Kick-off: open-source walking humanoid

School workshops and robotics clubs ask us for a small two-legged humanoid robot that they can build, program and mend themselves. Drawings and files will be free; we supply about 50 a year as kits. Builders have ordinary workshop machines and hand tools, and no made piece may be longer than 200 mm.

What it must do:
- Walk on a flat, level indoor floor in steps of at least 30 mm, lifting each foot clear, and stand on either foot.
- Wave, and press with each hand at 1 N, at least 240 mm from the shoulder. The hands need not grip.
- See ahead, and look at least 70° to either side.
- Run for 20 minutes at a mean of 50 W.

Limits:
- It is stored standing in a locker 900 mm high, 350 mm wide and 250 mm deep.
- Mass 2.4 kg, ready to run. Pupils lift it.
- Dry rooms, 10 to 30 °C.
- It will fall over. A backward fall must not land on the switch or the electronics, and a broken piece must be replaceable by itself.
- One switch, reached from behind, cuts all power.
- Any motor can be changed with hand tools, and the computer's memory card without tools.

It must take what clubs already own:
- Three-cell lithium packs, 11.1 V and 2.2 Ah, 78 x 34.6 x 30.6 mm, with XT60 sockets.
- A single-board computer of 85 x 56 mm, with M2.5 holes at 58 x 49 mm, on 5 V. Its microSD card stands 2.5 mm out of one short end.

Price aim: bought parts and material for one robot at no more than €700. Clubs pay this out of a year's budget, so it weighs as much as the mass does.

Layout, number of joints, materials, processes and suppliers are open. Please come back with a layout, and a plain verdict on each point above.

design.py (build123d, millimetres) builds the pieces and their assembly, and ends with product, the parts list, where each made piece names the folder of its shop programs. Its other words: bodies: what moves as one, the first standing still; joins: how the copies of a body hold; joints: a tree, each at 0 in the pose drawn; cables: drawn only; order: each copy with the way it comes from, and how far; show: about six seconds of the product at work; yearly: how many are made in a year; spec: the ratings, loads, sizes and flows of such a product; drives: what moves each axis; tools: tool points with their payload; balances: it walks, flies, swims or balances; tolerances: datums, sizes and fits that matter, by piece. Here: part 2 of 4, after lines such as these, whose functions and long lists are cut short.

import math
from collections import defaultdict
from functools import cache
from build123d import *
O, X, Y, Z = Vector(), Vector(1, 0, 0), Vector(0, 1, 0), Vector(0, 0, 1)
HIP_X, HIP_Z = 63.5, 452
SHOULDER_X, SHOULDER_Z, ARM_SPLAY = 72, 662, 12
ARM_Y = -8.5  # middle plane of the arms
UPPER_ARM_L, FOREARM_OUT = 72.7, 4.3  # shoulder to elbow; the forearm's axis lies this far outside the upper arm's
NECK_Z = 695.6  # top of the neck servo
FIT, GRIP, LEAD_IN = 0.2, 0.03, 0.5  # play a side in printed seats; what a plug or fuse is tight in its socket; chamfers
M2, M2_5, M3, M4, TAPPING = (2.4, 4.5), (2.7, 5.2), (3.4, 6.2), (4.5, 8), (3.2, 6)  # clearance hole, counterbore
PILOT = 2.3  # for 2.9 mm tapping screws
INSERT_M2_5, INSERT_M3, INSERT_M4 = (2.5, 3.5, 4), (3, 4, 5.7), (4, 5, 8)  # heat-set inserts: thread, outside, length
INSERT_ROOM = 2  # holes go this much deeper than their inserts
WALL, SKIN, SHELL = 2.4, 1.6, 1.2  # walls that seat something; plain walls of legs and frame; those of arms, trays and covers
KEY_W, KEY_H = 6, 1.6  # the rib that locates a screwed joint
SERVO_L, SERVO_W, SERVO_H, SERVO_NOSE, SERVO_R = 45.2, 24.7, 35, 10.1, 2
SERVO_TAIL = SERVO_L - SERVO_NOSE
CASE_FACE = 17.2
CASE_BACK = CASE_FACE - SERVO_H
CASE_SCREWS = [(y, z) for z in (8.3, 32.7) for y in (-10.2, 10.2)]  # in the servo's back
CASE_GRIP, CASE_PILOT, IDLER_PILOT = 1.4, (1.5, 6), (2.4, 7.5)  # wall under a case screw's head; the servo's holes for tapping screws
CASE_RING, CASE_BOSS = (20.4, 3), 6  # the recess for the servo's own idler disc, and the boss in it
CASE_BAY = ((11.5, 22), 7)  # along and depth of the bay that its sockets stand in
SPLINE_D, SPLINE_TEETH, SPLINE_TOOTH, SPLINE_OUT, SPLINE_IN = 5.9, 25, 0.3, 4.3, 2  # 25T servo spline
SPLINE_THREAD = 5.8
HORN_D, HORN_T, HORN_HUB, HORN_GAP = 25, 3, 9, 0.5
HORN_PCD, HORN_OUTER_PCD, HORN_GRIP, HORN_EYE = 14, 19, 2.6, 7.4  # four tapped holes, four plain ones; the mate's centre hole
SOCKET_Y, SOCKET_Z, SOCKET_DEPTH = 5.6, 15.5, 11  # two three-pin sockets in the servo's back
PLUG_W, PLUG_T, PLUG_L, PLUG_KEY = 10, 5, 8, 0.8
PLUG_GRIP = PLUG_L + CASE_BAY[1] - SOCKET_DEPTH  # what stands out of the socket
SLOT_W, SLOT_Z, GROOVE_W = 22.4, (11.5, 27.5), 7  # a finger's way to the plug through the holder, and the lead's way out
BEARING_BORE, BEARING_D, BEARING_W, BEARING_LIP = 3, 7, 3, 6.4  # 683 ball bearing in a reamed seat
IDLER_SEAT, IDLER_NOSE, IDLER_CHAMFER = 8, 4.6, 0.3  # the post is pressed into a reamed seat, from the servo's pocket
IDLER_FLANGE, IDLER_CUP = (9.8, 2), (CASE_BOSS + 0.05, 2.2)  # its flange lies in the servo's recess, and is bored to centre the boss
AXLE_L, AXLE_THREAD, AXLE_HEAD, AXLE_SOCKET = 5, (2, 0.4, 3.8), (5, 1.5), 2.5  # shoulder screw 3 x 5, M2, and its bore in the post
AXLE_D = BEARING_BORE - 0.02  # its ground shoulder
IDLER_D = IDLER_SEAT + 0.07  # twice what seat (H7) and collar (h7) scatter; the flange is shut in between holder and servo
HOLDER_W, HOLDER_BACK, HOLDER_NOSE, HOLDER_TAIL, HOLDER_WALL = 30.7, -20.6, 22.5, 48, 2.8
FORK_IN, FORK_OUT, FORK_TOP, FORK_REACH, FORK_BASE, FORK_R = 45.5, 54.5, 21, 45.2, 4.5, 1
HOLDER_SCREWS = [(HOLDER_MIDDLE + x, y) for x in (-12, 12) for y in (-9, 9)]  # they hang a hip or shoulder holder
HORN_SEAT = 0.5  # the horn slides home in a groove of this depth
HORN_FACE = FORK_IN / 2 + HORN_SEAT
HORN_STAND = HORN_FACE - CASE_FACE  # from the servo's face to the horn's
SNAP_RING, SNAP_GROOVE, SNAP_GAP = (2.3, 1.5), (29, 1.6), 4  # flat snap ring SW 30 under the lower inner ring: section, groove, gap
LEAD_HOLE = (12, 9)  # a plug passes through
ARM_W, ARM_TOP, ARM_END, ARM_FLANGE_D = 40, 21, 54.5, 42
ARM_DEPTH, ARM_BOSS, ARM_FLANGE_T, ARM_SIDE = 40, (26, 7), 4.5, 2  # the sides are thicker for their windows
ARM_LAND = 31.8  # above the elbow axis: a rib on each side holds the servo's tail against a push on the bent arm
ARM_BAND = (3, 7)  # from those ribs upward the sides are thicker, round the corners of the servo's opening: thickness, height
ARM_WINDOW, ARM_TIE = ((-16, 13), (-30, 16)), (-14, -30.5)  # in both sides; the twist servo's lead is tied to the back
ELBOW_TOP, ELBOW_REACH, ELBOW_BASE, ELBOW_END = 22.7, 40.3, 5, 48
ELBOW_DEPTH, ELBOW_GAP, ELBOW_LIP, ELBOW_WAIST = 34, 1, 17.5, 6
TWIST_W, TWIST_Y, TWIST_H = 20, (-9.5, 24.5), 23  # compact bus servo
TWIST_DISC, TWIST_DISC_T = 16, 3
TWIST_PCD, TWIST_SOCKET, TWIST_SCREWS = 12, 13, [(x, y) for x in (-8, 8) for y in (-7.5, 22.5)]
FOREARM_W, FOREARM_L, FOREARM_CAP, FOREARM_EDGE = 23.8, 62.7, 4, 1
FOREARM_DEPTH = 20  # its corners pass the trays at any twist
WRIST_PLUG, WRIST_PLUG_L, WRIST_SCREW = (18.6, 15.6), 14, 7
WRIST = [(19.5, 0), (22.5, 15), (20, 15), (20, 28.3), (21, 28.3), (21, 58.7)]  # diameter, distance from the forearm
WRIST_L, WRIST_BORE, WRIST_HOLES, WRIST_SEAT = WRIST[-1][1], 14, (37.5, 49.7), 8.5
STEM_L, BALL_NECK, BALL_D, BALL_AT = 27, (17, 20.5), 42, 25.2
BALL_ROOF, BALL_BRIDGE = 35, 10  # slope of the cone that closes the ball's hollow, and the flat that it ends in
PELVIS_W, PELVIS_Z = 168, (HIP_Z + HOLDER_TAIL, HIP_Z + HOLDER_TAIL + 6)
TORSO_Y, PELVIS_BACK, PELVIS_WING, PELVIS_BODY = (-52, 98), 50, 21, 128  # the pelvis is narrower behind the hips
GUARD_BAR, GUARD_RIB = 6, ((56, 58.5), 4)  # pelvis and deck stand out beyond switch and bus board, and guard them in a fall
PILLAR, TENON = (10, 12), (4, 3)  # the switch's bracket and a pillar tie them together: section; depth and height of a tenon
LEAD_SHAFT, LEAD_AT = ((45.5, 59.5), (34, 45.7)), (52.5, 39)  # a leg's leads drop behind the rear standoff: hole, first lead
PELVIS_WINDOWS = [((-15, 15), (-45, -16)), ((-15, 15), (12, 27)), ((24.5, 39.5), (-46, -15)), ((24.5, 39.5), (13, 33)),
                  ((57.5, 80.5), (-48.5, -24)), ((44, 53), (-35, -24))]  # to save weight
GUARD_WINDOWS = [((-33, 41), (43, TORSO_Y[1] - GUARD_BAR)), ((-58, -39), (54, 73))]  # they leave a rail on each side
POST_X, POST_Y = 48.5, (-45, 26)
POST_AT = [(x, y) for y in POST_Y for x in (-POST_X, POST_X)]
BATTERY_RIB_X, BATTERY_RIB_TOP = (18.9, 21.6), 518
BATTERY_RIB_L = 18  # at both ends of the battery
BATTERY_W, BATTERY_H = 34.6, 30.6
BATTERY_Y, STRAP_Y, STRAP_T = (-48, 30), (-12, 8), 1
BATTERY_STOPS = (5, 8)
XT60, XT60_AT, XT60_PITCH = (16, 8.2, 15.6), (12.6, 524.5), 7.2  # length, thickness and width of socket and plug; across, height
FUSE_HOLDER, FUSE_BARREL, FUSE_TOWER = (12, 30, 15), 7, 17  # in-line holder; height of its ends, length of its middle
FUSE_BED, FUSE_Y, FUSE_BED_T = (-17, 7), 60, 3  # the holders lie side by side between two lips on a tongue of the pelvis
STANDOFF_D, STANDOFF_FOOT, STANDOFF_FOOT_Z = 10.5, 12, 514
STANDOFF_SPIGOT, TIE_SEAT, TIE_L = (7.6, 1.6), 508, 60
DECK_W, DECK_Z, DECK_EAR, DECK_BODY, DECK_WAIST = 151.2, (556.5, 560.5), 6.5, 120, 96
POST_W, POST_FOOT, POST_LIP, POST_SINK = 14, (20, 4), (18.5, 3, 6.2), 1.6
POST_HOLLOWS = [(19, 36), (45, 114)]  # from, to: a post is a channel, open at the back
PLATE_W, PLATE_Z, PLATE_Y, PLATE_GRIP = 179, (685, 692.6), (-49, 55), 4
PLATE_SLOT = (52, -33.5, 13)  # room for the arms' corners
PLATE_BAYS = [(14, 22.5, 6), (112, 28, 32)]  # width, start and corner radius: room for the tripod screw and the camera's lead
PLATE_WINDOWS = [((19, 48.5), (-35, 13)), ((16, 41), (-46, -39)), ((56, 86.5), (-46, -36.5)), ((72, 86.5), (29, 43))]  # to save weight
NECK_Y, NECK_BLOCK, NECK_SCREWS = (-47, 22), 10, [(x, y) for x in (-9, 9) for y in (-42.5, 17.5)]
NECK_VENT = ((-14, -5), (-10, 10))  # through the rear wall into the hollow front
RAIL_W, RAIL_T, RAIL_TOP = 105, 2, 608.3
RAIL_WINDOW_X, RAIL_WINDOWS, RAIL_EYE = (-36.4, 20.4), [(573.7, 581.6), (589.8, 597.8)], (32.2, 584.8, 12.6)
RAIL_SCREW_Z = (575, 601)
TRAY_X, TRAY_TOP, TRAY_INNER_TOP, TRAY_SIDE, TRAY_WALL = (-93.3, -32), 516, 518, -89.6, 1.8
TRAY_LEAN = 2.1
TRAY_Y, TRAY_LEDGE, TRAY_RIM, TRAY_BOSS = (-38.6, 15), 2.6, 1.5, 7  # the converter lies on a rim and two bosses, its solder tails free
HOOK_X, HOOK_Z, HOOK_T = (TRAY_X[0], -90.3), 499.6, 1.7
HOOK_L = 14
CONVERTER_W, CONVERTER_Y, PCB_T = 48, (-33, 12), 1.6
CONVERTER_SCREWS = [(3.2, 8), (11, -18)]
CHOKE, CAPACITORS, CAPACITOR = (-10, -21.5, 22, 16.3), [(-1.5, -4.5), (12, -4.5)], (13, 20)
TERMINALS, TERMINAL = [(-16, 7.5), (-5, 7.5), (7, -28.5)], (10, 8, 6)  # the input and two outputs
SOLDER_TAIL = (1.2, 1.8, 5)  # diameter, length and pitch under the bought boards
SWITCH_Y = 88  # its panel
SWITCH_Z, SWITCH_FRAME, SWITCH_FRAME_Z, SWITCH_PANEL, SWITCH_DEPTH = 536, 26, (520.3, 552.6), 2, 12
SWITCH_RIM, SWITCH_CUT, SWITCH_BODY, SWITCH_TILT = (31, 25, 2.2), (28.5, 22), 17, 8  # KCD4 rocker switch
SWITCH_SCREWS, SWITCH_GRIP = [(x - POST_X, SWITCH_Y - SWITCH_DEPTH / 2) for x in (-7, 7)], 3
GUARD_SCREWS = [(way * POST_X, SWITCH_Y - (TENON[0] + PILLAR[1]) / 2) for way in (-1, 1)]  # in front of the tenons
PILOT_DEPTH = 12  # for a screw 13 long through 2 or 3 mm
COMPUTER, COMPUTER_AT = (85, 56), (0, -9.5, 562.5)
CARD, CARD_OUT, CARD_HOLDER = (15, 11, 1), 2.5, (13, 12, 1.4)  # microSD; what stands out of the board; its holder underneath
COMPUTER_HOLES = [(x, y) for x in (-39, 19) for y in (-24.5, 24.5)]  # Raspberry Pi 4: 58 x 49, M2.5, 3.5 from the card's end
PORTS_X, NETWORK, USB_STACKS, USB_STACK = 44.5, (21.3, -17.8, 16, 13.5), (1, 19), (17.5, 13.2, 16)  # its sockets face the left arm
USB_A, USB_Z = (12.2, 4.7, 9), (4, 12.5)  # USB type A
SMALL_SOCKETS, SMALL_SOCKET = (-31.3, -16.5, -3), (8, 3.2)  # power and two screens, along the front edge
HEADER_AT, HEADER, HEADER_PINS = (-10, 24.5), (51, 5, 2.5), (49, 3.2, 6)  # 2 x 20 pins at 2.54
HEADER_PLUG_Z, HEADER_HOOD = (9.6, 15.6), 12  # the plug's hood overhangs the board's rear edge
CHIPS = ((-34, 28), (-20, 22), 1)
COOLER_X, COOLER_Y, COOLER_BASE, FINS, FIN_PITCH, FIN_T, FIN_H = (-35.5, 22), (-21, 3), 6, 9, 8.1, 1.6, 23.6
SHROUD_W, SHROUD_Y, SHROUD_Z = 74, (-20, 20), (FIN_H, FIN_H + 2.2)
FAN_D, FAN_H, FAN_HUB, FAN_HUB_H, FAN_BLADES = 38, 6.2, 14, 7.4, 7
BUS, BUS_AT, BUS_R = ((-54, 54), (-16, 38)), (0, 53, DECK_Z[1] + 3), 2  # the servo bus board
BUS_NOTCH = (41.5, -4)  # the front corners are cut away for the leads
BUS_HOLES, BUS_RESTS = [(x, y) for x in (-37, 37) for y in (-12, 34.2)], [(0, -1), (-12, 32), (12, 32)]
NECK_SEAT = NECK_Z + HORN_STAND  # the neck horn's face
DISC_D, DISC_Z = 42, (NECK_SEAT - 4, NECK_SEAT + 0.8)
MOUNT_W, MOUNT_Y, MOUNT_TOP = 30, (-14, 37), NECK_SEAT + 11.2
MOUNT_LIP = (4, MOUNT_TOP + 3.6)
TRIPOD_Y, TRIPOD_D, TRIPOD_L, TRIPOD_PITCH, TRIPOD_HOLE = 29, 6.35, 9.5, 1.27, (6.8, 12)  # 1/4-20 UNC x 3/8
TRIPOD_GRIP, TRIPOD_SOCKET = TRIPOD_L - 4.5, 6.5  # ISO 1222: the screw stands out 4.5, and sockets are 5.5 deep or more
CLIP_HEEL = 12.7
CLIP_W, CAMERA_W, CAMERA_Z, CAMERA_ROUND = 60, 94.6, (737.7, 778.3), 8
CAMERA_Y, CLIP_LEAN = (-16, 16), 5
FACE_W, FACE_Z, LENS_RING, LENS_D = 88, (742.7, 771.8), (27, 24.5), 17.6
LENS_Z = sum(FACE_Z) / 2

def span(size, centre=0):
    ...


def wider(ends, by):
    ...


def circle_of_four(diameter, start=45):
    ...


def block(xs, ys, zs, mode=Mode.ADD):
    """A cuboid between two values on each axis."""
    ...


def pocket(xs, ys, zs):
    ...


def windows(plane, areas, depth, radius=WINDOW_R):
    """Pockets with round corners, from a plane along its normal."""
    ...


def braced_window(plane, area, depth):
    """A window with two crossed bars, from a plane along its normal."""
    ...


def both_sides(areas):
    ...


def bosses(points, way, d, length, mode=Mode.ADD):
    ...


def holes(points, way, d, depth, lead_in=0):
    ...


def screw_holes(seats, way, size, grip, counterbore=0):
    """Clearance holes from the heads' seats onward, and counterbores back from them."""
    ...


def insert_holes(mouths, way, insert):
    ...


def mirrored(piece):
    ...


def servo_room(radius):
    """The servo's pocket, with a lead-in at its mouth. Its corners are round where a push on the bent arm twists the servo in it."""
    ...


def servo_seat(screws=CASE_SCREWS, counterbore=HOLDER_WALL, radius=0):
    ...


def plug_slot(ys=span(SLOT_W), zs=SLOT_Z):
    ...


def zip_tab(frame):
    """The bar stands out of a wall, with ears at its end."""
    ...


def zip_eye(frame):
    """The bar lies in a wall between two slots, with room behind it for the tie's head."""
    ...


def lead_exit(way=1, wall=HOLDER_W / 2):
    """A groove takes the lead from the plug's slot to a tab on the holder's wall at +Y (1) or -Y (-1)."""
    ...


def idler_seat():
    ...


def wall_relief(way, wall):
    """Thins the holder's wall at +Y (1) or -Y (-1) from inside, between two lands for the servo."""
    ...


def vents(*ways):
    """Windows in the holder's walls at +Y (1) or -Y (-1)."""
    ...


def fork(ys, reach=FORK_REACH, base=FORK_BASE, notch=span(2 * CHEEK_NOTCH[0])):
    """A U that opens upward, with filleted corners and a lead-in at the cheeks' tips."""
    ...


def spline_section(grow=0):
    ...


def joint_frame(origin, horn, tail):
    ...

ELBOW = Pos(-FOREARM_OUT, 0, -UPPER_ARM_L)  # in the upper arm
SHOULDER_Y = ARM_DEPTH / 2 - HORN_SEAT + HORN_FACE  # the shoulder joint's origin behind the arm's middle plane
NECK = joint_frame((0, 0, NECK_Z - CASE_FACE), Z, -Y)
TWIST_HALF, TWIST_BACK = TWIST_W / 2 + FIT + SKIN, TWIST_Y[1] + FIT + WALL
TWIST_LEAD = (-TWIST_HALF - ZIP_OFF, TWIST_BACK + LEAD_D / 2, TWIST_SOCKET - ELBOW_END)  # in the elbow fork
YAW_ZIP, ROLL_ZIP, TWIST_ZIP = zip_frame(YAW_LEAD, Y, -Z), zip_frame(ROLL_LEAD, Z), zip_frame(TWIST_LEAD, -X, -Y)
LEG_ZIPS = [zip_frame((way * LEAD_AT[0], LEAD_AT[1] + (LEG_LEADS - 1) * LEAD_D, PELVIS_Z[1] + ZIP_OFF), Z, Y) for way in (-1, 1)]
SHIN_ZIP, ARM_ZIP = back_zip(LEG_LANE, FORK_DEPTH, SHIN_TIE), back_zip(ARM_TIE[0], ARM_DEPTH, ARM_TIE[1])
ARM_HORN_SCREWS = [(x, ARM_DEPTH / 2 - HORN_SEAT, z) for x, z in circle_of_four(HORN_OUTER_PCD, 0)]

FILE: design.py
@cache
def make_right_upper_arm():
    """Origin on the shoulder axis. The horn sits on its back; the hole in front leads a driver to the spline's screw."""
    with BuildPart() as arm:
        with BuildSketch(Plane.XZ):
            with Locations((0, -ARM_END)):
                Rectangle(ARM_W, ARM_END + ARM_TOP, align=(Align.CENTER, Align.MIN))
        extrude(amount=ARM_DEPTH / 2, both=True)
        with BuildSketch(Plane.YZ.offset(HOLDER_BACK - FOREARM_OUT)):  # the elbow's holder, round at its nose
            with Locations((0, -UPPER_ARM_L)):
                Circle(FORK_TOP)
                Rectangle(HOLDER_W, ELBOW_TOP, align=(Align.CENTER, Align.MIN))
                Rectangle(HOLDER_W, 2 * ELBOW_TOP, mode=Mode.INTERSECT)
        extrude(amount=CASE_FACE - HOLDER_BACK)
        pocket(span(ARM_W - 2 * ARM_SIDE), span(ARM_DEPTH - 2 * SHELL), (ELBOW_TOP + SHELL - UPPER_ARM_L, ARM_TOP - SHELL))
        braced_window(Plane.YZ.offset(-ARM_W / 2), ARM_WINDOW, ARM_W)
        bosses([(0, ARM_DEPTH / 2, 0)], -Y, ARM_FLANGE_D, ARM_FLANGE_T)
        block(span(ARM_W), (ARM_DEPTH / 2 - ARM_FLANGE_T, ARM_DEPTH / 2), (-ARM_BOSS[0] / 2, ARM_TOP))
        bosses([(0, ARM_DEPTH / 2, 0)], -Y, *ARM_BOSS)
        pocket((ARM_SIDE - ARM_W / 2, CASE_FACE - FOREARM_OUT - SHELL), span(ARM_DEPTH - 2 * SHELL), (SKIN - ARM_END, ARM_WINDOW[1][0]))
        for way in (-1, 1):
            with Locations((0, 0, ARM_LAND - UPPER_ARM_L)):
                block((way * (ARM_W / 2 - ARM_BAND[0]), way * ARM_W / 2), span(ARM_DEPTH), (0, ARM_BAND[1]))
        with BuildSketch(Plane.YZ.offset(CASE_BACK - FOREARM_OUT)) as nose:  # the holder is hollow under the servo
            with Locations((0, -UPPER_ARM_L)):
                Circle(FORK_TOP - SHELL)
            with Locations((0, -UPPER_ARM_L - SERVO_NOSE - FIT - SHELL)):
                Rectangle(HOLDER_W - 2 * SHELL, FORK_TOP, align=(Align.CENTER, Align.MAX), mode=Mode.INTERSECT)
        extrude(nose.sketch, amount=SERVO_H, mode=Mode.SUBTRACT)
        with Locations(ELBOW):
            servo_seat(CASE_SCREWS[:2], radius=SERVO_R)  # the servo's tail stands 2 mm out of the arm's side
            with Locations((SERVO_H, 0, 0)):  # its way in, through the inner side
                add(servo_room(SERVO_R), mode=Mode.SUBTRACT)
            for way in (-1, 1):
                wall_relief(way, SHELL)
                block(span(ARM_W, FOREARM_OUT), (way * (SERVO_W / 2 + FIT), way * ARM_DEPTH / 2), span(WALL, ARM_LAND))
            idler_seat()
            plug_slot()
            lead_exit()
            holes([(FORK_IN / 2 - ELBOW_GAP, 0, 0)], X, 2 * (FORK_TOP + ELBOW_GAP), FORK_BASE)  # room for the inner cheek
        holes([(0, ARM_DEPTH / 2, 0)], -Y, HORN_D + 2 * FIT, HORN_SEAT)
        holes([(0, ARM_DEPTH / 2, 0)], -Y, HORN_EYE, ARM_DEPTH)
        holes(ARM_HORN_SCREWS, -Y, INSERT_M2_5[1], ARM_BOSS[1])
        zip_eye(ARM_ZIP)
    return arm.part


def make_left_upper_arm():
    return mirrored(make_right_upper_arm())


TWIST_TOP = TWIST_H - ELBOW_END


@cache
def make_right_elbow_fork():
    """Origin on the elbow axis. The twist servo goes in from below; its holder is narrow at the back, to pass the elbow's leads."""
    front = -HOLDER_W / 2
    with BuildPart() as elbow:
        fork(span(ELBOW_DEPTH), ELBOW_REACH, ELBOW_BASE, (-2, ELBOW_DEPTH / 2))
        with BuildSketch(Plane.YZ):  # the cheeks are round at the top, to pass under the upper arm
            Circle(FORK_TOP)
            Rectangle(ELBOW_DEPTH, ELBOW_REACH, align=(Align.CENTER, Align.MAX))
        extrude(amount=FORK_OUT, both=True, mode=Mode.INTERSECT)
        for xs, back in (((HOLDER_BACK, CASE_FACE), ELBOW_WAIST), (span(2 * TWIST_HALF), TWIST_BACK)):
            with BuildSketch(Plane.YZ.offset(xs[0])):
                with Locations((front, -ELBOW_END)):
                    Rectangle(back - front, TWIST_H + WALL, align=Align.MIN)
                    Rectangle(HOLDER_W / 2, ELBOW_END - ELBOW_LIP, align=Align.MIN)
                Circle(FORK_TOP + ELBOW_GAP + LEAD_IN, mode=Mode.SUBTRACT)
            extrude(amount=xs[1] - xs[0])
        pocket(span(TWIST_W + 2 * FIT), wider(TWIST_Y, FIT), (-ELBOW_END, TWIST_TOP))
        for xs in ((HOLDER_BACK + SHELL, -TWIST_HALF), (TWIST_HALF, CASE_FACE - SHELL)):
            pocket(xs, wider((front, ELBOW_WAIST), -SHELL), (-ELBOW_END, TWIST_TOP))
        pocket(span(TWIST_W + 2 * FIT), (front + SHELL, TWIST_Y[0] - FIT - SHELL), (-ELBOW_END, TWIST_TOP))
        screw_holes([(x, y, TWIST_TOP + CASE_GRIP) for x, y in TWIST_SCREWS], -Z, M2, CASE_GRIP, ELBOW_BASE + WALL)
        pocket(span(PLUG_W + WALL), (TWIST_Y[1], TWIST_BACK), span(LEAD_HOLE[1], TWIST_LEAD[2]))
        zip_tab(TWIST_ZIP)
    return elbow.part


def make_left_elbow_fork():
    return mirrored(make_right_elbow_fork())


def make_forearm():
    """Origin in the middle of its top."""
    with BuildPart() as forearm:
        with BuildSketch() as section:
            Rectangle(FOREARM_W, FOREARM_DEPTH)
            chamfer(section.vertices(), FOREARM_EDGE)
        extrude(amount=-FOREARM_L)
        pocket(span(WRIST_PLUG[0] + 2 * FIT), span(WRIST_PLUG[1] - 4 * FIT), (-FOREARM_L, -FOREARM_CAP))
        pocket(span(FOREARM_W - 2 * SHELL), span(FOREARM_DEPTH - 2 * SHELL), (WRIST_PLUG_L + WALL - FOREARM_L, -FOREARM_CAP))
        pocket(*(span(size + 2 * FIT) for size in WRIST_PLUG), (-FOREARM_L, WRIST_PLUG_L - FOREARM_L))
        holes([O], -Z, TWIST_DISC + 2 * FIT, HORN_SEAT)
        screw_holes([(x, y, -FOREARM_CAP) for x, y in circle_of_four(TWIST_PCD)], Z, M2, FOREARM_CAP)
        screw_holes([(0, FOREARM_DEPTH / 2, WRIST_SCREW - FOREARM_L)], -Y, TAPPING, FOREARM_DEPTH / 2)
    return forearm.part


def make_wrist_tube():
    """Origin at the forearm's end."""
    with BuildPart() as wrist:
        with BuildSketch():
            Rectangle(*WRIST_PLUG)
        extrude(amount=WRIST_PLUG_L)
        chamfer(wrist.faces().sort_by(Axis.Z)[-1].edges(), LEAD_IN)
        with BuildSketch(Plane.XZ):
            Polygon((0, -WRIST_L), *[(d / 2, -z) for d, z in reversed(WRIST)], (0, 0), align=None)
        revolve(axis=Axis.Z)
        holes([(0, 0, -WRIST_L)], Z, WRIST_BORE + 2 * FIT, WRIST_L - WALL, LEAD_IN)
        with BuildSketch(Plane.XZ):  # the tube is thinner above the hand's stem
            wide, start = min(d for d, _ in WRIST) / 2 - SHELL, STEM_L + WALL - WRIST_L
            Polygon((0, start), (WRIST_BORE / 2, start), (wide, start + WALL), (wide, -WALL), (0, -WALL), align=None)
        revolve(axis=Axis.Z, mode=Mode.SUBTRACT)
        hollow = ((PILOT / 2 + WALL, WRIST_PLUG[0] / 2 - SKIN), span(WRIST_PLUG[1] - 2 * SKIN))  # on both sides of the plug's screw
        windows(Plane.XY.offset(SKIN), both_sides([hollow]), WRIST_PLUG_L, 1)
        holes([(0, WRIST_PLUG[1] / 2, WRIST_SCREW)], -Y, PILOT, WRIST_PLUG[1])
        screw_holes([(0, WRIST_SEAT, -z) for z in WRIST_HOLES], -Y, TAPPING, WRIST_SEAT, WRIST_SEAT)
        holes([(0, 0, -z) for z in WRIST_HOLES], -Y, PILOT, WRIST_BORE)
    return wrist.part


def make_ball_hand():
    """Origin at the wrist tube's end. The ball is hollow; a cone closes the hollow, as it is printed stem down."""
    inside = BALL_D / 2 - SHELL
    flat = math.asin(BALL_BRIDGE / 2 / inside)
    ridge, eaves = ((inside * math.sin(a), -BALL_AT - inside * math.cos(a)) for a in (flat, math.radians(2 * BALL_ROOF) - flat))
    neck_end = BALL_AT - math.sqrt(BALL_D ** 2 - BALL_NECK[1] ** 2) / 2
    with BuildPart() as hand:
        with BuildSketch(Plane.XZ):
            with BuildLine():
                Polyline((0, -BALL_AT - BALL_D / 2), (0, STEM_L), (WRIST_BORE / 2 - LEAD_IN, STEM_L), (WRIST_BORE / 2, STEM_L - LEAD_IN),
                         (WRIST_BORE / 2, 0), (BALL_NECK[0] / 2, 0), (BALL_NECK[1] / 2, -neck_end))
                ThreePointArc((BALL_NECK[1] / 2, -neck_end), (BALL_D / 2, -BALL_AT), (0, -BALL_AT - BALL_D / 2))
            make_face()
            with BuildLine():
                Polyline((0, inside - BALL_AT), (0, ridge[1]), ridge, eaves)
                ThreePointArc(eaves, (inside, -BALL_AT), (0, inside - BALL_AT))
            make_face(mode=Mode.SUBTRACT)
        revolve(axis=Axis.Z)
        holes([(0, 0, STEM_L)], -Z, WRIST_BORE / 3, STEM_L + BALL_AT)
        holes([(0, WRIST_BORE, WRIST_L - z) for z in WRIST_HOLES], -Y, PILOT, 2 * WRIST_BORE)
    return hand.part


# ---------------------------------------------------------------- Printed pieces: torso and head (origin on the floor, on the robot's axis)

HIP_AT = [(way * (HIP_X - x), y) for way in (-1, 1) for x, y in HOLDER_SCREWS]
CONVERTER_AT = [(way * HIP_X + x, y) for way in (-1, 1) for x, y in CONVERTER_SCREWS]
CONVERTER_Z = PELVIS_Z[1] + TRAY_LEDGE
GUARD_FEET, GUARD_H = [*SWITCH_SCREWS, GUARD_SCREWS[1]], DECK_Z[0] - PELVIS_Z[1]


def tenon_slot(x, zs):
    pocket(span(PILLAR[0] + 2 * FIT, x), wider((SWITCH_Y - TENON[0], SWITCH_Y), FIT), zs)


def guard_top(start):
    """A prop under the deck: a tenon locates it, and a screw draws the deck down on its shoulder."""
    block(span(PILLAR[0]), (-PILLAR[1], 0), (start, GUARD_H))
    block(span(PILLAR[0]), (-TENON[0], 0), (GUARD_H, GUARD_H + TENON[1]))
    insert_holes([(0, GUARD_SCREWS[0][1] - SWITCH_Y, GUARD_H)], -Z, INSERT_M3)


def make_pelvis_plate():
    low, top = PELVIS_Z
    with BuildPart() as pelvis:
        with BuildSketch(Plane.XY.offset(low)):
            with Locations((0, TORSO_Y[0])):
                RectangleRounded(PELVIS_W, PELVIS_WING - TORSO_Y[0], 3, align=(Align.CENTER, Align.MIN))
                RectangleRounded(PELVIS_BODY, TORSO_Y[1] - TORSO_Y[0], GUARD_BAR, align=(Align.CENTER, Align.MIN))
            with Locations((POST_X + PILLAR[0] / 2 + WALL, PELVIS_BACK)):  # the pillar's rail is narrower than the switch's
                RectangleRounded(PELVIS_W, PELVIS_W, 3, align=Align.MIN, mode=Mode.SUBTRACT)
        extrude(amount=top - low)
        windows(Plane.XY.offset(low), both_sides(PELVIS_WINDOWS), top - low)
        windows(Plane.XY.offset(low), GUARD_WINDOWS, top - low)
        bed = span(FUSE_HOLDER[1] + 2 * FIT, FUSE_Y)
        block(FUSE_BED, (BATTERY_Y[1], bed[1] + SKIN), (top - FUSE_BED_T, top))
        for way, end in zip((-1, 1), bed):
            block(FUSE_BED, (end, end + way * SKIN), (top, top + SHELL))
        tenon_slot(POST_X, (top - TENON[1] - 2 * FIT, top))
        with BuildSketch(Plane.XY.offset(low)) as shafts:  # they flare downward, where the leads swing
            for xs, ys in both_sides([LEAD_SHAFT]):
                with Locations((sum(xs) / 2, sum(ys) / 2)):
                    RectangleRounded(xs[1] - xs[0] + 2, ys[1] - ys[0] + 2, 2)
        extrude(shafts.sketch, amount=1, taper=45, mode=Mode.SUBTRACT)
        windows(Plane.XY.offset(low), both_sides([LEAD_SHAFT]), top - low, 1)
        for frame in LEG_ZIPS:
            zip_tab(frame)
        for way in (-1, 1):
            for ys in ((BATTERY_Y[0], BATTERY_Y[0] + BATTERY_RIB_L), (BATTERY_Y[1] - BATTERY_RIB_L, BATTERY_Y[1])):
                block([way * x for x in BATTERY_RIB_X], ys, (top, BATTERY_RIB_TOP))
            pocket((way * BATTERY_W / 2, way * BATTERY_RIB_X[0]), wider(STRAP_Y, LEAD_IN), PELVIS_Z)
            pocket((way * (HIP_X - CASE_FACE - FIT), way * PELVIS_W / 2), span(KEY_W + 2 * FIT), (low, low + KEY_H + FIT))
        for way, end, height in zip((-1, 1), wider(BATTERY_Y, FIT), BATTERY_STOPS):
            block(span(BATTERY_W), (end, end + way * WALL), (top, top + height))
        pocket(span(BATTERY_W), wider(STRAP_Y, LEAD_IN), (low, low + STRAP_T))
        screw_holes([(x, y, low + PLATE_GRIP) for x, y in HIP_AT], -Z, M3, PLATE_GRIP, PLATE_GRIP)
        for x, y in POST_AT:
            block(span(STANDOFF_FOOT, x), span(STANDOFF_FOOT, y), (top, STANDOFF_FOOT_Z))
        holes([(x, y, STANDOFF_FOOT_Z) for x, y in POST_AT], -Z, STANDOFF_SPIGOT[0] + 2 * FIT, STANDOFF_SPIGOT[1] + 2 * FIT)
        screw_holes([(x, y, TIE_SEAT) for x, y in POST_AT], Z, M4, STANDOFF_FOOT_Z - TIE_SEAT, TIE_SEAT - low)
        screw_holes([(x, y, top - SWITCH_GRIP) for x, y in GUARD_FEET], Z, TAPPING, SWITCH_GRIP, top - low)
        holes([(x, y, top) for x, y in CONVERTER_AT], -Z, INSERT_M3[1], top - low)
    return pelvis.part

def tray(way):
    """A converter's tray; origin on the pelvis plate, midway across the converter's width."""
    x = lambda *values: [way * -v - way * HIP_X for v in values]
    z = lambda value: value - PELVIS_Z[1]
    rear = (TRAY_Y[1] - SHELL, TRAY_Y[1])
    with BuildPart() as part:
        block(x(TRAY_SIDE, TRAY_X[1]), TRAY_Y, (0, TRAY_LEDGE))
        with BuildSketch():  # room for the solder tails
            with Locations((0, sum(CONVERTER_Y) / 2)):
                RectangleRounded(CONVERTER_W - 2 * TRAY_RIM, CONVERTER_Y[1] - CONVERTER_Y[0] - 2 * TRAY_RIM, 2)
            for at, turn in zip(CONVERTER_SCREWS, (90, 0)):
                with Locations(Pos(*at) * Rot(Z=turn) * Pos(CONVERTER_W / 2, 0)):
                    SlotCenterToCenter(CONVERTER_W, TRAY_BOSS, mode=Mode.SUBTRACT)
        extrude(amount=TRAY_LEDGE, mode=Mode.SUBTRACT)
        block(x(TRAY_SIDE, TRAY_SIDE + TRAY_WALL), TRAY_Y, (0, z(TRAY_TOP)))  # set in from the rear wall's end, where the forearm turns
        block(x(TRAY_X[1] - TRAY_WALL, TRAY_X[1]), TRAY_Y, (0, z(TRAY_INNER_TOP)))
        block(x(TRAY_SIDE, TRAY_X[1]), (TRAY_Y[0], TRAY_Y[0] + SHELL), (0, z(TRAY_TOP)))
        block(x(TRAY_SIDE, TRAY_X[1]), rear, (0, z(TRAY_TOP)))
        pocket(wider((TERMINALS[0][0], TERMINALS[1][0]), TERMINAL[0] / 2), rear, (TRAY_LEDGE + PCB_T, z(TRAY_TOP)))  # for the wires
        hook = (TRAY_Y[1] - HOOK_L, TRAY_Y[1])
        with BuildSketch(Plane.XZ.offset(-hook[1])):
            corners = zip(x(TRAY_SIDE, TRAY_X[0], TRAY_X[0] + TRAY_LEAN, TRAY_SIDE), (0, 0, z(TRAY_TOP), z(TRAY_TOP)))
            Polygon(*list(corners)[::way], align=None)
        extrude(amount=HOOK_L)
        block(x(HOOK_X[0], HOOK_X[0] + HOOK_T), hook, (z(HOOK_Z), 0))
        block(x(*HOOK_X), hook, (z(HOOK_Z), z(HOOK_Z) + HOOK_T))
        screw_holes([(*p, TRAY_LEDGE) for p in CONVERTER_SCREWS], -Z, M3, TRAY_LEDGE)
    return part.part


def make_right_tray():
    return tray(-1)


def make_left_tray():
    return tray(1)


def make_switch_bracket():
    """Origin on the pelvis plate, under the panel's face. The switch snaps in from behind."""
    z = lambda value: value - PELVIS_Z[1]
    floor, top = (z(v) for v in SWITCH_FRAME_Z)
    with BuildPart() as bracket:
        block(span(SWITCH_FRAME), (-SWITCH_DEPTH, 0), (0, top))  # its foot fills a 14 mm gap under the switch
        pocket(span(SWITCH_CUT[1]), (-SWITCH_DEPTH, -SWITCH_PANEL), (floor, top - KEY_H))
        pocket(span(SWITCH_CUT[1]), (-SWITCH_PANEL, 0), span(SWITCH_CUT[0] + FIT, z(SWITCH_Z)))
        guard_top(top)
        chamfer(bracket.faces().sort_by(Axis.Z)[-1].edges(), LEAD_IN)
        holes([(x + POST_X, y - SWITCH_Y, 0) for x, y in SWITCH_SCREWS], Z, PILOT, PILOT_DEPTH)
    return bracket.part


def make_guard_pillar():
    """Origin on the pelvis plate, under its rear face. It stands behind the left standoffs"""
    with BuildPart() as pillar:
        guard_top(0)
        block(span(PILLAR[0]), (-TENON[0], 0), (-TENON[1], 0))
        ends = pillar.faces().sort_by(Axis.Z)
        chamfer(ends[0].edges() + ends[-1].edges(), LEAD_IN)
        holes([(0, GUARD_SCREWS[1][1] - SWITCH_Y, 0)], Z, PILOT, PILOT_DEPTH)
        channel = (span(PILLAR[0] - 2 * SKIN), (PILOT_DEPTH + SKIN, GUARD_H - INSERT_M3[2] - INSERT_ROOM - SKIN))
        windows(Plane.XZ.offset(SKIN), [channel], PILLAR[1])
    return pillar.part


def make_standoff():
    """Origin on its foot's top."""
    with BuildPart() as standoff:
        bosses([O], -Z, *STANDOFF_SPIGOT)
        chamfer(standoff.faces().sort_by(Axis.Z)[0].edges(), IDLER_CHAMFER)
        bosses([O], Z, STANDOFF_D, DECK_Z[0] - STANDOFF_FOOT_Z)
        holes([(0, 0, -STANDOFF_SPIGOT[1])], Z, M4[0], TIE_L)
    return standoff.part


COMPUTER_SCREWS = [(COMPUTER_AT[0] + x, COMPUTER_AT[1] + y, COMPUTER_AT[2]) for x, y in COMPUTER_HOLES]
BUS_SCREWS = [(BUS_AT[0] + x, BUS_AT[1] + y, BUS_AT[2]) for x, y in BUS_HOLES]
DECK_WINDOWS = [((4, 32), (40, 59)), ((4, 32), (63, 81)), ((37, 52), (55, 73))]  # under the bus board
DECK_LEADS = ((42, GUARD_RIB[0][0]), (36, 49))  # the leads pass behind the rear posts
DECK_SUPPLY = ((-20, 2), (10, 28))  # the way of the computer's lead
DECK_FRONT = [((-32, 12), (-48.5, -41)), ((26, 38), (-48.5, -41))]  # windows beside the computer's front lugs
DECK_BOSS = 2 * INSERT_M2_5[1]


def make_deck():
    low, top = DECK_Z
    with BuildPart() as deck:
        with BuildSketch(Plane.XY.offset(low)):
            with Locations((0, TORSO_Y[0])):
                RectangleRounded(DECK_BODY, TORSO_Y[1] - TORSO_Y[0], 3, align=(Align.CENTER, Align.MIN))
                RectangleRounded(DECK_W, DECK_EAR, 1, align=(Align.CENTER, Align.MIN))  # the elbows swing behind these ears
            with Locations(*[(way * (DECK_WAIST / 2 + DECK_BODY / 4), sum(POST_Y) / 2) for way in (-1, 1)]):  # a driver's way to the hips
                RectangleRounded(DECK_BODY / 2, POST_Y[1] - POST_Y[0] - POST_FOOT[0], 3, mode=Mode.SUBTRACT)
        extrude(amount=top - low)
        with BuildSketch(Plane.XY.offset(low)):  # the computer stands on four lugs over a window; its card lies above the deck
            with Locations(COMPUTER_AT[:2]):
                RectangleRounded(COMPUTER[0] + 1, COMPUTER[1], 1)
            with Locations(*[(x, y + math.copysign(DECK_BOSS / 2, y)) for x, y, _ in COMPUTER_SCREWS]):
                SlotCenterToCenter(DECK_BOSS, DECK_BOSS, rotation=90, mode=Mode.SUBTRACT)
        extrude(amount=top - low, mode=Mode.SUBTRACT)
        windows(Plane.XY.offset(low), both_sides([*DECK_WINDOWS, DECK_LEADS]) + [DECK_SUPPLY, *DECK_FRONT], top - low)
        (inner, outer), ribs = GUARD_RIB[0], (top, top + GUARD_RIB[1])  # a rim stiffens the guard, and fences the bus board
        block(span(2 * inner), (TORSO_Y[1] - outer + inner, TORSO_Y[1]), ribs)
        for way in (-1, 1):
            block((way * inner, way * outer), (POST_Y[1] + POST_W / 2 + FIT, TORSO_Y[1] - 1), ribs)
        for x, y in GUARD_SCREWS:
            tenon_slot(x, DECK_Z)
            screw_holes([(x, y, top)], -Z, M3, top - low)
        for x, y in POST_AT:
            pocket(span(POST_W + 2 * FIT, x), span(POST_W + 2 * FIT, y), (top - POST_SINK, top))
        screw_holes([(x, y, low) for x, y in POST_AT], Z, M4, top - low)
        for screws in (COMPUTER_SCREWS, BUS_SCREWS):
            bosses(screws, -Z, DECK_BOSS, screws[0][2] - top)
            holes(screws, -Z, INSERT_M2_5[1], screws[0][2] - low)
        bosses([(BUS_AT[0] + x, BUS_AT[1] + y, top) for x, y in BUS_RESTS], Z, 4, BUS_AT[2] - top)
    return deck.part


POST_L = PLATE_Z[0] - DECK_Z[1]
POST_SCREW_Y = POST_LIP[1] / 2


def make_post():
    """Origin on the deck. Its lip locates the shoulder plate."""
    with BuildPart() as post:
        with BuildSketch(Plane.XZ):
            with Locations((0, -POST_SINK)):
                Rectangle(POST_W, POST_L + POST_SINK, align=(Align.CENTER, Align.MIN))
            Rectangle(*POST_FOOT, align=(Align.CENTER, Align.MIN))
        extrude(amount=POST_W / 2, both=True)
        chamfer(post.faces().sort_by(Axis.Z)[0].edges(), LEAD_IN)
        block(span(POST_LIP[0]), (-POST_W / 2, POST_LIP[1] - POST_W / 2), (POST_L, POST_L + POST_LIP[2]))
        windows(Plane.XZ.offset(-POST_W / 2), [(span(POST_W - 2 * SKIN), zs) for zs in POST_HOLLOWS], POST_W - SKIN)
        insert_holes([(0, 0, -POST_SINK)], Z, INSERT_M4)
        insert_holes([(0, POST_SCREW_Y, POST_L)], -Z, INSERT_M3)
        holes([(0, POST_W / 2, z - DECK_Z[1]) for z in RAIL_SCREW_Z], -Y, PILOT, PILOT_DEPTH)
    return post.part


RAIL_Y = POST_Y[1] + POST_W / 2
RAIL_SCREWS = [(x, RAIL_Y + RAIL_T, z) for x in (-POST_X, POST_X) for z in RAIL_SCREW_Z]


def make_cross_rail():
    with BuildPart() as rail:
        block(span(RAIL_W), (RAIL_Y, RAIL_Y + RAIL_T), (DECK_Z[1], RAIL_TOP))
        for zs in RAIL_WINDOWS:
            pocket(RAIL_WINDOW_X, (RAIL_Y, RAIL_Y + RAIL_T), zs)
        holes([(RAIL_EYE[0], RAIL_Y, RAIL_EYE[1])], Y, RAIL_EYE[2], RAIL_T)
        screw_holes(RAIL_SCREWS, -Y, TAPPING, RAIL_T)
    return rail.part


NECK_POCKET_Y = (-SERVO_TAIL - FIT - HOLDER_WALL, SERVO_NOSE + FIT + HOLDER_WALL)
SHOULDER_AT = [(way * (SHOULDER_X + y), ARM_Y + SHOULDER_Y - x) for way in (-1, 1) for x, y in HOLDER_SCREWS]
PLATE_POSTS = [(x, y + POST_SCREW_Y) for x, y in POST_AT]


def make_shoulder_plate():
    low, top = PLATE_Z
    with BuildPart() as plate:
        with BuildSketch(Plane.XY.offset(low)):
            with Locations((0, sum(PLATE_Y) / 2)):
                RectangleRounded(PLATE_W, PLATE_Y[1] - PLATE_Y[0], 1)
            for width, start, radius in PLATE_BAYS:
                with Locations((0, start)):
                    RectangleRounded(width, PLATE_W, radius, align=(Align.CENTER, Align.MIN), mode=Mode.SUBTRACT)
            for way in (-1, 1):
                with Locations((way * PLATE_W / 2, sum(PLATE_SLOT[1:]) / 2)):
                    RectangleRounded(PLATE_W - 2 * PLATE_SLOT[0], PLATE_SLOT[2] - PLATE_SLOT[1], 2, mode=Mode.SUBTRACT)
        extrude(amount=top - low)
        windows(Plane.XY.offset(low), both_sides(PLATE_WINDOWS), top - low)
        pocket(span(HOLDER_W + 2 * FIT), wider(NECK_POCKET_Y, FIT), PLATE_Z)
        for way in (-1, 1):
            pocket(span(POST_LIP[0] + 2 * FIT, way * POST_X), span(POST_LIP[1] + 2 * FIT, POST_Y[1] + (POST_LIP[1] - POST_W) / 2), PLATE_Z)
            pocket(span(KEY_W + 2 * FIT, way * SHOULDER_X), (ARM_Y + SHOULDER_Y - CASE_FACE - FIT, PLATE_Y[1]), (low, low + KEY_H + FIT))
        screw_holes([(x, y, low + PLATE_GRIP) for x, y in SHOULDER_AT + PLATE_POSTS + NECK_SCREWS], -Z, M3, PLATE_GRIP, PLATE_GRIP)
    return plate.part


def make_neck_holder():
    """It rises through the shoulder plate and is screwed to it by the blocks at its ends."""
    bottom, blocks = NECK_Z - CASE_FACE + HOLDER_BACK, PLATE_Z[0] - NECK_BLOCK
    with BuildPart() as holder:
        block(span(HOLDER_W), NECK_Y, (blocks, PLATE_Z[0]))
        block(span(HOLDER_W), (NECK_Y[0], NECK_POCKET_Y[0]), (bottom, blocks))
        pocket(span(HOLDER_W - 2 * SHELL), (NECK_Y[0] + SHELL, NECK_POCKET_Y[0]), (bottom, blocks))
        block(span(HOLDER_W), NECK_POCKET_Y, (bottom, NECK_Z))
        with Locations(NECK):
            servo_seat()
            vents(-1, 1)
            plug_slot()
            plug_slot(span(LEAD_HOLE[0]), (-NECK_Y[1], SOCKET_Z))
        windows(Plane(NECK).offset(-NECK_POCKET_Y[0]), [NECK_VENT], NECK_POCKET_Y[0] - NECK_POCKET_Y[1])
        for ys in ((NECK_Y[0] + SHELL, NECK_POCKET_Y[0]), (NECK_POCKET_Y[1], NECK_Y[1])):  # between the inserts
            pocket(span(2 * (NECK_SCREWS[-1][0] - INSERT_M3[1] - LEAD_IN)), ys, (blocks, PLATE_Z[0]))
        insert_holes([(x, y, PLATE_Z[0]) for x, y in NECK_SCREWS], -Z, INSERT_M3)
    return holder.part


def make_head_mount():
    with BuildPart() as mount:
        bosses([(0, 0, DISC_Z[0])], Z, DISC_D, DISC_Z[1] - DISC_Z[0])
        block(span(MOUNT_W), MOUNT_Y, (DISC_Z[1], MOUNT_TOP))
        block(span(MOUNT_W), (MOUNT_Y[0], MOUNT_Y[0] + MOUNT_LIP[0]), (MOUNT_TOP, MOUNT_LIP[1]))  # keeps the webcam square
        heel = TRIPOD_Y - TRIPOD_HOLE[1] / 2  # it is hollow in front of the tripod screw, and narrow beside it
        hollows = [(span(MOUNT_W - 2 * WALL), (MOUNT_Y[0] + MOUNT_LIP[0], heel - WALL))]
        windows(Plane.XY.offset(NECK_SEAT + HORN_GRIP), hollows, MOUNT_TOP - DISC_Z[1])
        windows(Plane.XY.offset(DISC_Z[1]), both_sides([((TRIPOD_HOLE[1] / 2 + WALL, MOUNT_W), (heel + WALL, heel + MOUNT_W))]), MOUNT_TOP - DISC_Z[1])
        holes([(0, 0, DISC_Z[0])], Z, HORN_D + 2 * FIT, NECK_SEAT - DISC_Z[0], LEAD_IN)
        holes([(0, 0, NECK_SEAT)], Z, HORN_EYE, MOUNT_TOP - NECK_SEAT)
        screw_holes([(x, y, NECK_SEAT + HORN_GRIP) for x, y in circle_of_four(HORN_PCD)], -Z, M2_5, HORN_GRIP)
        screw_holes([(0, TRIPOD_Y, MOUNT_TOP - TRIPOD_GRIP)], Z, TRIPOD_HOLE, TRIPOD_GRIP, MOUNT_TOP - DISC_Z[1])
    return mount.part


# ---------------------------------------------------------------- Turned piece and circuit board

IDLER_L = FORK_IN / 2 + CASE_BACK


def make_idler_post():
    """Along z from the servo's back: the flange centres the servo's boss, the collar is pressed into the holder,
    and the nose meets the bearing's inner ring. The axle screw's shoulder sits in its bore."""
    with BuildPart() as post:
        with BuildSketch(Plane.XZ):
            flange, collar, nose, cup, back = IDLER_FLANGE[0] / 2, IDLER_D / 2, IDLER_NOSE / 2, IDLER_CUP[0] / 2, -IDLER_FLANGE[1]
            Polygon((cup + IDLER_CHAMFER, back), (flange, back), (flange, 0), (collar, 0), (collar, HOLDER_WALL - IDLER_CHAMFER),
                    (collar - IDLER_CHAMFER, HOLDER_WALL), (nose, HOLDER_WALL), (nose, IDLER_L), (0, IDLER_L), (0, back + IDLER_CUP[1]),
                    (cup, back + IDLER_CUP[1]), (cup, back + IDLER_CHAMFER), align=None)
        revolve(axis=Axis.Z)
        holes([(0, 0, IDLER_L)], -Z, BEARING_BORE, AXLE_SOCKET, FIT)
        holes([(0, 0, IDLER_L)], -Z, AXLE_THREAD[0], IDLER_L)
    return post.part


BUS_HALF = [(BUS_NOTCH[0], BUS[1][0]), BUS_NOTCH, (BUS[0][1], BUS_NOTCH[1]), (BUS[0][1], BUS[1][1])]
BUS_OUTLINE = [(way * x, y) for way in (1, -1) for x, y in BUS_HALF[::way]]


def make_bus_board():
    with BuildPart() as board:
        with BuildSketch():
            Polygon(*BUS_OUTLINE, align=None)
            fillet(vertices(), BUS_R)
            with Locations(*BUS_HOLES):
                Circle(M2_5[0] / 2, mode=Mode.SUBTRACT)
        extrude(amount=PCB_T)
    return board.part


# ---------------------------------------------------------------- Bought pieces

def plug_body(length, mode=Mode.ADD):
    """A keyed three-pin plug, or its socket, along -X from the origin."""
    block((-length, 0), span(PLUG_W + GRIP * (mode == Mode.ADD)), span(PLUG_T), mode)
    block((-length, 0), span(PLUG_W / 3), (PLUG_T / 2, PLUG_T / 2 + PLUG_KEY), mode)


SOCKETS = {way: Pos(CASE_BACK + SOCKET_DEPTH, way * SOCKET_Y, SOCKET_Z) for way in (1, -1)}
TWIST_PLUG = joint_frame((0, TWIST_Y[1] - PLUG_L + PLUG_GRIP, TWIST_SOCKET), -Y, Z)


def make_servo_case():
    with BuildPart() as case:
        with BuildSketch(Plane.YZ.offset(CASE_BACK)):
            with Locations((0, SERVO_L / 2 - SERVO_NOSE)):
                RectangleRounded(SERVO_W, SERVO_L, SERVO_R)
        extrude(amount=SERVO_H)
        holes([(CASE_FACE, 0, 0)], -X, SPLINE_D + 0.1, SPLINE_IN)
        holes([(CASE_BACK, 0, 0)], X, *CASE_RING)
        bosses([(CASE_BACK, 0, 0)], X, CASE_BOSS, CASE_RING[1])
        holes([(CASE_BACK, 0, 0)], X, *IDLER_PILOT)
        holes([(CASE_BACK, y, z) for y, z in CASE_SCREWS], X, *CASE_PILOT)
        pocket((CASE_BACK, CASE_BACK + CASE_BAY[1]), span(SLOT_W), CASE_BAY[0])
        with Locations(*SOCKETS.values()):
            plug_body(SOCKET_DEPTH, Mode.SUBTRACT)
    return case.part


def make_servo_output():
    with BuildPart() as output:
        bosses([(CASE_FACE - SPLINE_IN, 0, 0)], X, SPLINE_D, SPLINE_IN + HORN_GAP)
        extrude(Plane.YZ.offset(CASE_FACE + HORN_GAP) * spline_section(), amount=SPLINE_OUT - HORN_GAP, dir=X)
        holes([(CASE_FACE + SPLINE_OUT, 0, 0)], -X, 3, SPLINE_THREAD)
    return output.part


def make_horn():
    with BuildPart() as horn:
        bosses([(HORN_FACE, 0, 0)], -X, HORN_D, HORN_T)
        bosses([(HORN_FACE, 0, 0)], -X, HORN_HUB, HORN_STAND - HORN_GAP)
        extrude(Plane.YZ.offset(CASE_FACE) * spline_section(0.02), amount=SPLINE_OUT, dir=X, mode=Mode.SUBTRACT)
        holes([(HORN_FACE, 0, 0)], -X, 3.2, HORN_T)
        holes([(HORN_FACE, y, z) for y, z in circle_of_four(HORN_PCD)], -X, 2.5, HORN_T)
        holes([(HORN_FACE, y, z) for y, z in circle_of_four(HORN_OUTER_PCD, 0)], -X, M2_5[0], HORN_T)
    return horn.part


def make_bus_plug():
    with BuildPart() as plug:
        plug_body(PLUG_L)
    return plug.part


def make_twist_servo_case():
    """Origin on the axis."""
    with BuildPart() as case:
        with BuildSketch():
            with Locations((0, sum(TWIST_Y) / 2)):
                RectangleRounded(TWIST_W, TWIST_Y[1] - TWIST_Y[0], 1)
        extrude(amount=TWIST_H)
        holes([O], Z, SPLINE_D + 0.1, SPLINE_IN)
        holes([(x, y, TWIST_H) for x, y in TWIST_SCREWS], -Z, *CASE_PILOT)
        with Locations(TWIST_PLUG):
            plug_body(PLUG_L, Mode.SUBTRACT)
    return case.part


def make_twist_servo_output():
    with BuildPart() as output:
        bosses([(0, 0, -TWIST_DISC_T)], Z, TWIST_DISC, TWIST_DISC_T - FIT)
        bosses([(0, 0, -TWIST_DISC_T)], Z, SPLINE_D, TWIST_DISC_T + SPLINE_IN)
        holes([(x, y, -TWIST_DISC_T) for x, y in circle_of_four(TWIST_PCD)], Z, 2, TWIST_DISC_T - FIT)
    return output.part


def make_bearing_inner(bore, outside, width):
    with BuildPart() as ring:
        bosses([O], Z, bore + 0.32 * (outside - bore), width)
        holes([O], Z, bore, width)
    return ring.part


def make_bearing_outer(bore, outside, width):
    with BuildPart() as ring:
        bosses([O], Z, outside, width)
        holes([O], Z, outside - 0.3 * (outside - bore), width)
        bosses([(0, 0, 0.3)], Z, outside, width - 0.6)  # balls and shields
        holes([O], Z, bore + 0.32 * (outside - bore) + 0.06, width)
    return ring.part


def make_snap_ring():
    """As it lies in its groove."""
    with BuildPart() as ring:
        bosses([O], Z, SNAP_GROOVE[0] + 2 * SNAP_RING[0], SNAP_RING[1])
        holes([O], Z, SNAP_GROOVE[0], SNAP_RING[1])
        pocket(span(SNAP_GAP), (0, SNAP_GROOVE[0]), (0, SNAP_RING[1]))
    return ring.part


def make_axle_screw():
    """The head bears on z = 0."""
    with BuildPart() as axle:
        bosses([O], -Z, AXLE_THREAD[0], AXLE_L + AXLE_THREAD[2])
        bosses([O], -Z, AXLE_D, AXLE_L)
        bosses([O], Z, *AXLE_HEAD)
        ends = axle.faces().sort_by(Axis.Z)
        chamfer(ends[0].edges() + ends[-1].edges(), FIT)
        with BuildSketch(Plane.XY.offset(AXLE_HEAD[1])):
            RegularPolygon(1, 6, major_radius=False)
        extrude(amount=-0.8 * AXLE_HEAD[1], mode=Mode.SUBTRACT)
    return axle.part


def screw(d, length, head_d, head_h, key=0, point=False, cap=False):
    """A screw with a hexagon socket, or without key a cross recess; the head, domed or a cap, bears on z = 0."""
    tip = (0.1 * d, 0.8 * d) if point else (0.38 * d, 0.12 * d)
    rim, crown = (0.9, 0.45) if cap else (0.15, 0.24) if key else (0.45, 0.3)
    with BuildPart() as part:
        with BuildSketch(Plane.XZ):
            with BuildLine():
                rim, crown = (head_d / 2, head_h * rim), (head_d * crown, head_h)
                Polyline(crown, (0, head_h), (0, -length), (tip[0], -length), (d / 2, tip[1] - length), (d / 2, 0), (head_d / 2, 0), rim)
                RadiusArc(rim, crown, -head_d / 2)
            make_face()
        revolve(axis=Axis.Z)
        with BuildSketch(Plane.XY.offset(head_h)):
            if key:
                RegularPolygon(key / 2, 6, major_radius=False)
            else:
                Rectangle(d, d / 4)
                Rectangle(d / 4, d)
        extrude(amount=-(0.55 if cap else 0.65) * head_h, mode=Mode.SUBTRACT)
    return part.part


def insert(thread, outside, length):
    with BuildPart() as part:
        bosses([O], -Z, outside, length)
        holes([O], -Z, thread, length)
    return part.part


def make_webcam_body():
    """With its folded clip, which has the 1/4-20 UNC tripod thread underneath."""
    with BuildPart() as body:
        with BuildSketch(Plane.YZ) as side:
            with Locations((CAMERA_Y[0], CAMERA_Z[0])):
                Rectangle(CAMERA_Y[1] - CAMERA_Y[0], CAMERA_Z[1] - CAMERA_Z[0], align=Align.MIN)
            fillet(side.vertices().group_by(Axis.Y)[-1], CAMERA_ROUND)
        extrude(amount=CAMERA_W / 2, both=True)
        with BuildSketch(Plane.YZ):
            toe = MOUNT_Y[0] + MOUNT_LIP[0]
            Polygon((toe, MOUNT_TOP), (MOUNT_Y[1], MOUNT_TOP), (MOUNT_Y[1], MOUNT_TOP + CLIP_HEEL), (CAMERA_Y[1], CAMERA_Z[0]),
                    (toe - CLIP_LEAN, CAMERA_Z[0]), (toe, MOUNT_LIP[1]), align=None)
        extrude(amount=CLIP_W / 2, both=True)
        pocket(span(FACE_W), (CAMERA_Y[0], CAMERA_Y[0] + 1), FACE_Z)
        holes([(0, TRIPOD_Y, MOUNT_TOP)], Z, TRIPOD_D, TRIPOD_SOCKET)
    return body.part


def make_webcam_face():
    front = CAMERA_Y[0] - 1
    with BuildPart() as face:
        block(span(FACE_W), (front, CAMERA_Y[0] + 1), FACE_Z)
        bosses([(0, front, LENS_Z)], -Y, LENS_RING[0], 3)
        chamfer(face.faces().sort_by(Axis.Y)[0].edges(), 0.6)
        holes([(0, front - 3, LENS_Z)], Y, LENS_RING[1], 2)
    return face.part


def make_webcam_lens():
    with BuildPart() as lens:
        bosses([(0, CAMERA_Y[0] - 2, LENS_Z)], -Y, LENS_D, 1.5)
        fillet(lens.faces().sort_by(Axis.Y)[0].edges(), 0.8)
    return lens.part


USB_PLUG = (15, 10, (-4, 7))  # the angled grip: width, depth, from, to


def make_usb_plug():
    """Origin in the socket's mouth; the lead leaves upward."""
    with BuildPart() as plug:
        block(span(USB_PLUG[0]), (0, USB_PLUG[1]), USB_PLUG[2])
        fillet(plug.edges().filter_by(Axis.Z), 2)
        block(span(USB_A[0]), (-USB_A[2], 0), span(USB_A[1] + GRIP))
    return plug.part


def solder_tails(points):
    bosses([(x, y, 0) for x, y in points], -Z, *SOLDER_TAIL[:2])


def card(grow=0, mode=Mode.ADD):
    start = -COMPUTER[0] / 2 - CARD_OUT
    block((start, start + CARD[0]), span(CARD[1] + grow), span(CARD[2], -CARD_HOLDER[2] / 2), mode)


def make_memory_card():
    """Origin under the computer's middle."""
    with BuildPart() as part:
        card(GRIP)
    return part.part


def make_computer_board():
    with BuildPart() as board:
        with BuildSketch():
            RectangleRounded(*COMPUTER, 3)
            with Locations(*COMPUTER_HOLES):
                Circle(M2_5[0] / 2, mode=Mode.SUBTRACT)
        extrude(amount=PCB_T)
        block(span(HEADER_PINS[0], HEADER_AT[0]), span(HEADER_PINS[1], HEADER_AT[1]), (-SOLDER_TAIL[1], 0))  # the header's tails
        block((-COMPUTER[0] / 2, CARD_HOLDER[0] - COMPUTER[0] / 2), span(CARD_HOLDER[1]), (-CARD_HOLDER[2], 0))
        card(mode=Mode.SUBTRACT)
        solder_tails([(PORTS_X - x, y + side) for x in (5, 14) for y in (NETWORK[1], *USB_STACKS) for side in span(2 * SOLDER_TAIL[2])])
    return board.part


def header_pins(grow=0, mode=Mode.ADD):
    block(span(HEADER_PINS[0], HEADER_AT[0]), span(HEADER_PINS[1] + grow, HEADER_AT[1]), (HEADER[2], HEADER[2] + HEADER_PINS[2]), mode)


def make_computer_ports():
    """Sockets, pin header and chips; origin on the board's top."""
    with BuildPart() as ports:
        block(*CHIPS[:2], (0, CHIPS[2]))
        block(span(HEADER[0], HEADER_AT[0]), span(HEADER[1], HEADER_AT[1]), (0, HEADER[2]))
        header_pins(GRIP)
        block((PORTS_X - NETWORK[0], PORTS_X), span(NETWORK[2], NETWORK[1]), (0, NETWORK[3]))
        pocket((PORTS_X - 14, PORTS_X), span(11.7, NETWORK[1]), (2, 11))  # RJ45
        for y in USB_STACKS:
            block((PORTS_X - USB_STACK[0], PORTS_X), span(USB_STACK[1], y), (0, USB_STACK[2]))
            for z in USB_Z:
                pocket((PORTS_X - USB_A[2], PORTS_X), span(USB_A[0], y), span(USB_A[1], z))
        for x in SMALL_SOCKETS:
            block(span(SMALL_SOCKET[0], x), (-COMPUTER[1] / 2, COOLER_Y[0]), (0, SMALL_SOCKET[1]))
            block(span(SMALL_SOCKET[0], x), (COOLER_Y[0], CHIPS[1][0]), (0, CHIPS[2]))
    return ports.part


HOOD_Y = (HEADER_AT[1] - HEADER[1] / 2, HEADER_AT[1] + HEADER_HOOD)


def make_header_plug():
    """It brings 5 V from below, and takes the ribbon out at the back and the fan's leads at the top; origin on the board's top."""
    with BuildPart() as plug:
        block(span(HEADER[0], HEADER_AT[0]), span(HEADER[1], HEADER_AT[1]), (HEADER[2], HEADER_PLUG_Z[0]))
        block(span(HEADER[0], HEADER_AT[0]), HOOD_Y, HEADER_PLUG_Z)
        header_pins(mode=Mode.SUBTRACT)
    return plug.part


def make_computer_cooler():
    with BuildPart() as cooler:
        block(COOLER_X, COOLER_Y, (CHIPS[2], COOLER_BASE))
        with BuildSketch(Plane.XY.offset(COOLER_BASE)):
            with Locations((0, sum(COOLER_Y) / 2)):
                with GridLocations(FIN_PITCH, 0, FINS, 1):
                    Rectangle(FIN_T, COOLER_Y[1] - COOLER_Y[0])
        extrude(amount=FIN_H - COOLER_BASE)
        pocket((COOLER_X[1], PORTS_X), COOLER_Y, (0, USB_STACK[2] + LEAD_IN))  # two fins end over the sockets
        block(span(SHROUD_W), SHROUD_Y, SHROUD_Z)
        holes([(0, 0, SHROUD_Z[0])], Z, FAN_D - 3, SHROUD_Z[1] - SHROUD_Z[0])
    return cooler.part


def make_computer_fan():
    with BuildPart() as fan:
        with BuildSketch(Plane.XY.offset(SHROUD_Z[1])):
            Circle(FAN_D / 2)
            Circle(FAN_D / 2 - 1.5, mode=Mode.SUBTRACT)
        extrude(amount=FAN_H)
        bosses([(0, 0, SHROUD_Z[1])], Z, FAN_HUB, FAN_HUB_H)
        with Locations((0, 0, SHROUD_Z[1] + FAN_H / 2)):
            with PolarLocations((FAN_D + FAN_HUB) / 4 - 0.8, FAN_BLADES):
                Box((FAN_D - FAN_HUB) / 2, 6, 0.8, rotation=(35, 0, 0))
    return fan.part

def make_converter_board():
    with BuildPart() as board:
        block(span(CONVERTER_W), CONVERTER_Y, (0, PCB_T))
        holes([(*p, 0) for p in CONVERTER_SCREWS], Z, M3[0], PCB_T)
        for x, y in TERMINALS:
            block(span(TERMINAL[0], x), span(TERMINAL[1], y), (PCB_T, PCB_T + TERMINAL[2]))
        solder_tails([(x + side, y) for x, y in (*TERMINALS, *CAPACITORS, CHOKE[:2]) for side in span(SOLDER_TAIL[2])])
    return board.part


def make_converter_choke():
    with BuildPart() as choke:
        bosses([(*CHOKE[:2], PCB_T)], Z, *CHOKE[2:])
        holes([(*CHOKE[:2], PCB_T)], Z, CHOKE[2] / 3, CHOKE[3])
        fillet(choke.faces().sort_by(Axis.Z)[-1].edges(), 0.6)
    return choke.part


def make_converter_capacitor():
    with BuildPart() as capacitor:
        bosses([(0, 0, PCB_T)], Z, *CAPACITOR)
        fillet(capacitor.faces().sort_by(Axis.Z)[-1].edges(), 0.5)
    return capacitor.part


XT60_Y = BATTERY_Y[1] + XT60[0]  # the socket's mouth


def xt60_body(ys):
    block(span(XT60[1], XT60_AT[0]), ys, span(XT60[2], XT60_AT[1]))


def xt60_nose(mode=Mode.ADD):
    block(span(XT60[1] - 2, XT60_AT[0]), (XT60_Y - XT60[0] / 2, XT60_Y), span(XT60[2] - 2 + GRIP * (mode == Mode.ADD), XT60_AT[1]), mode)
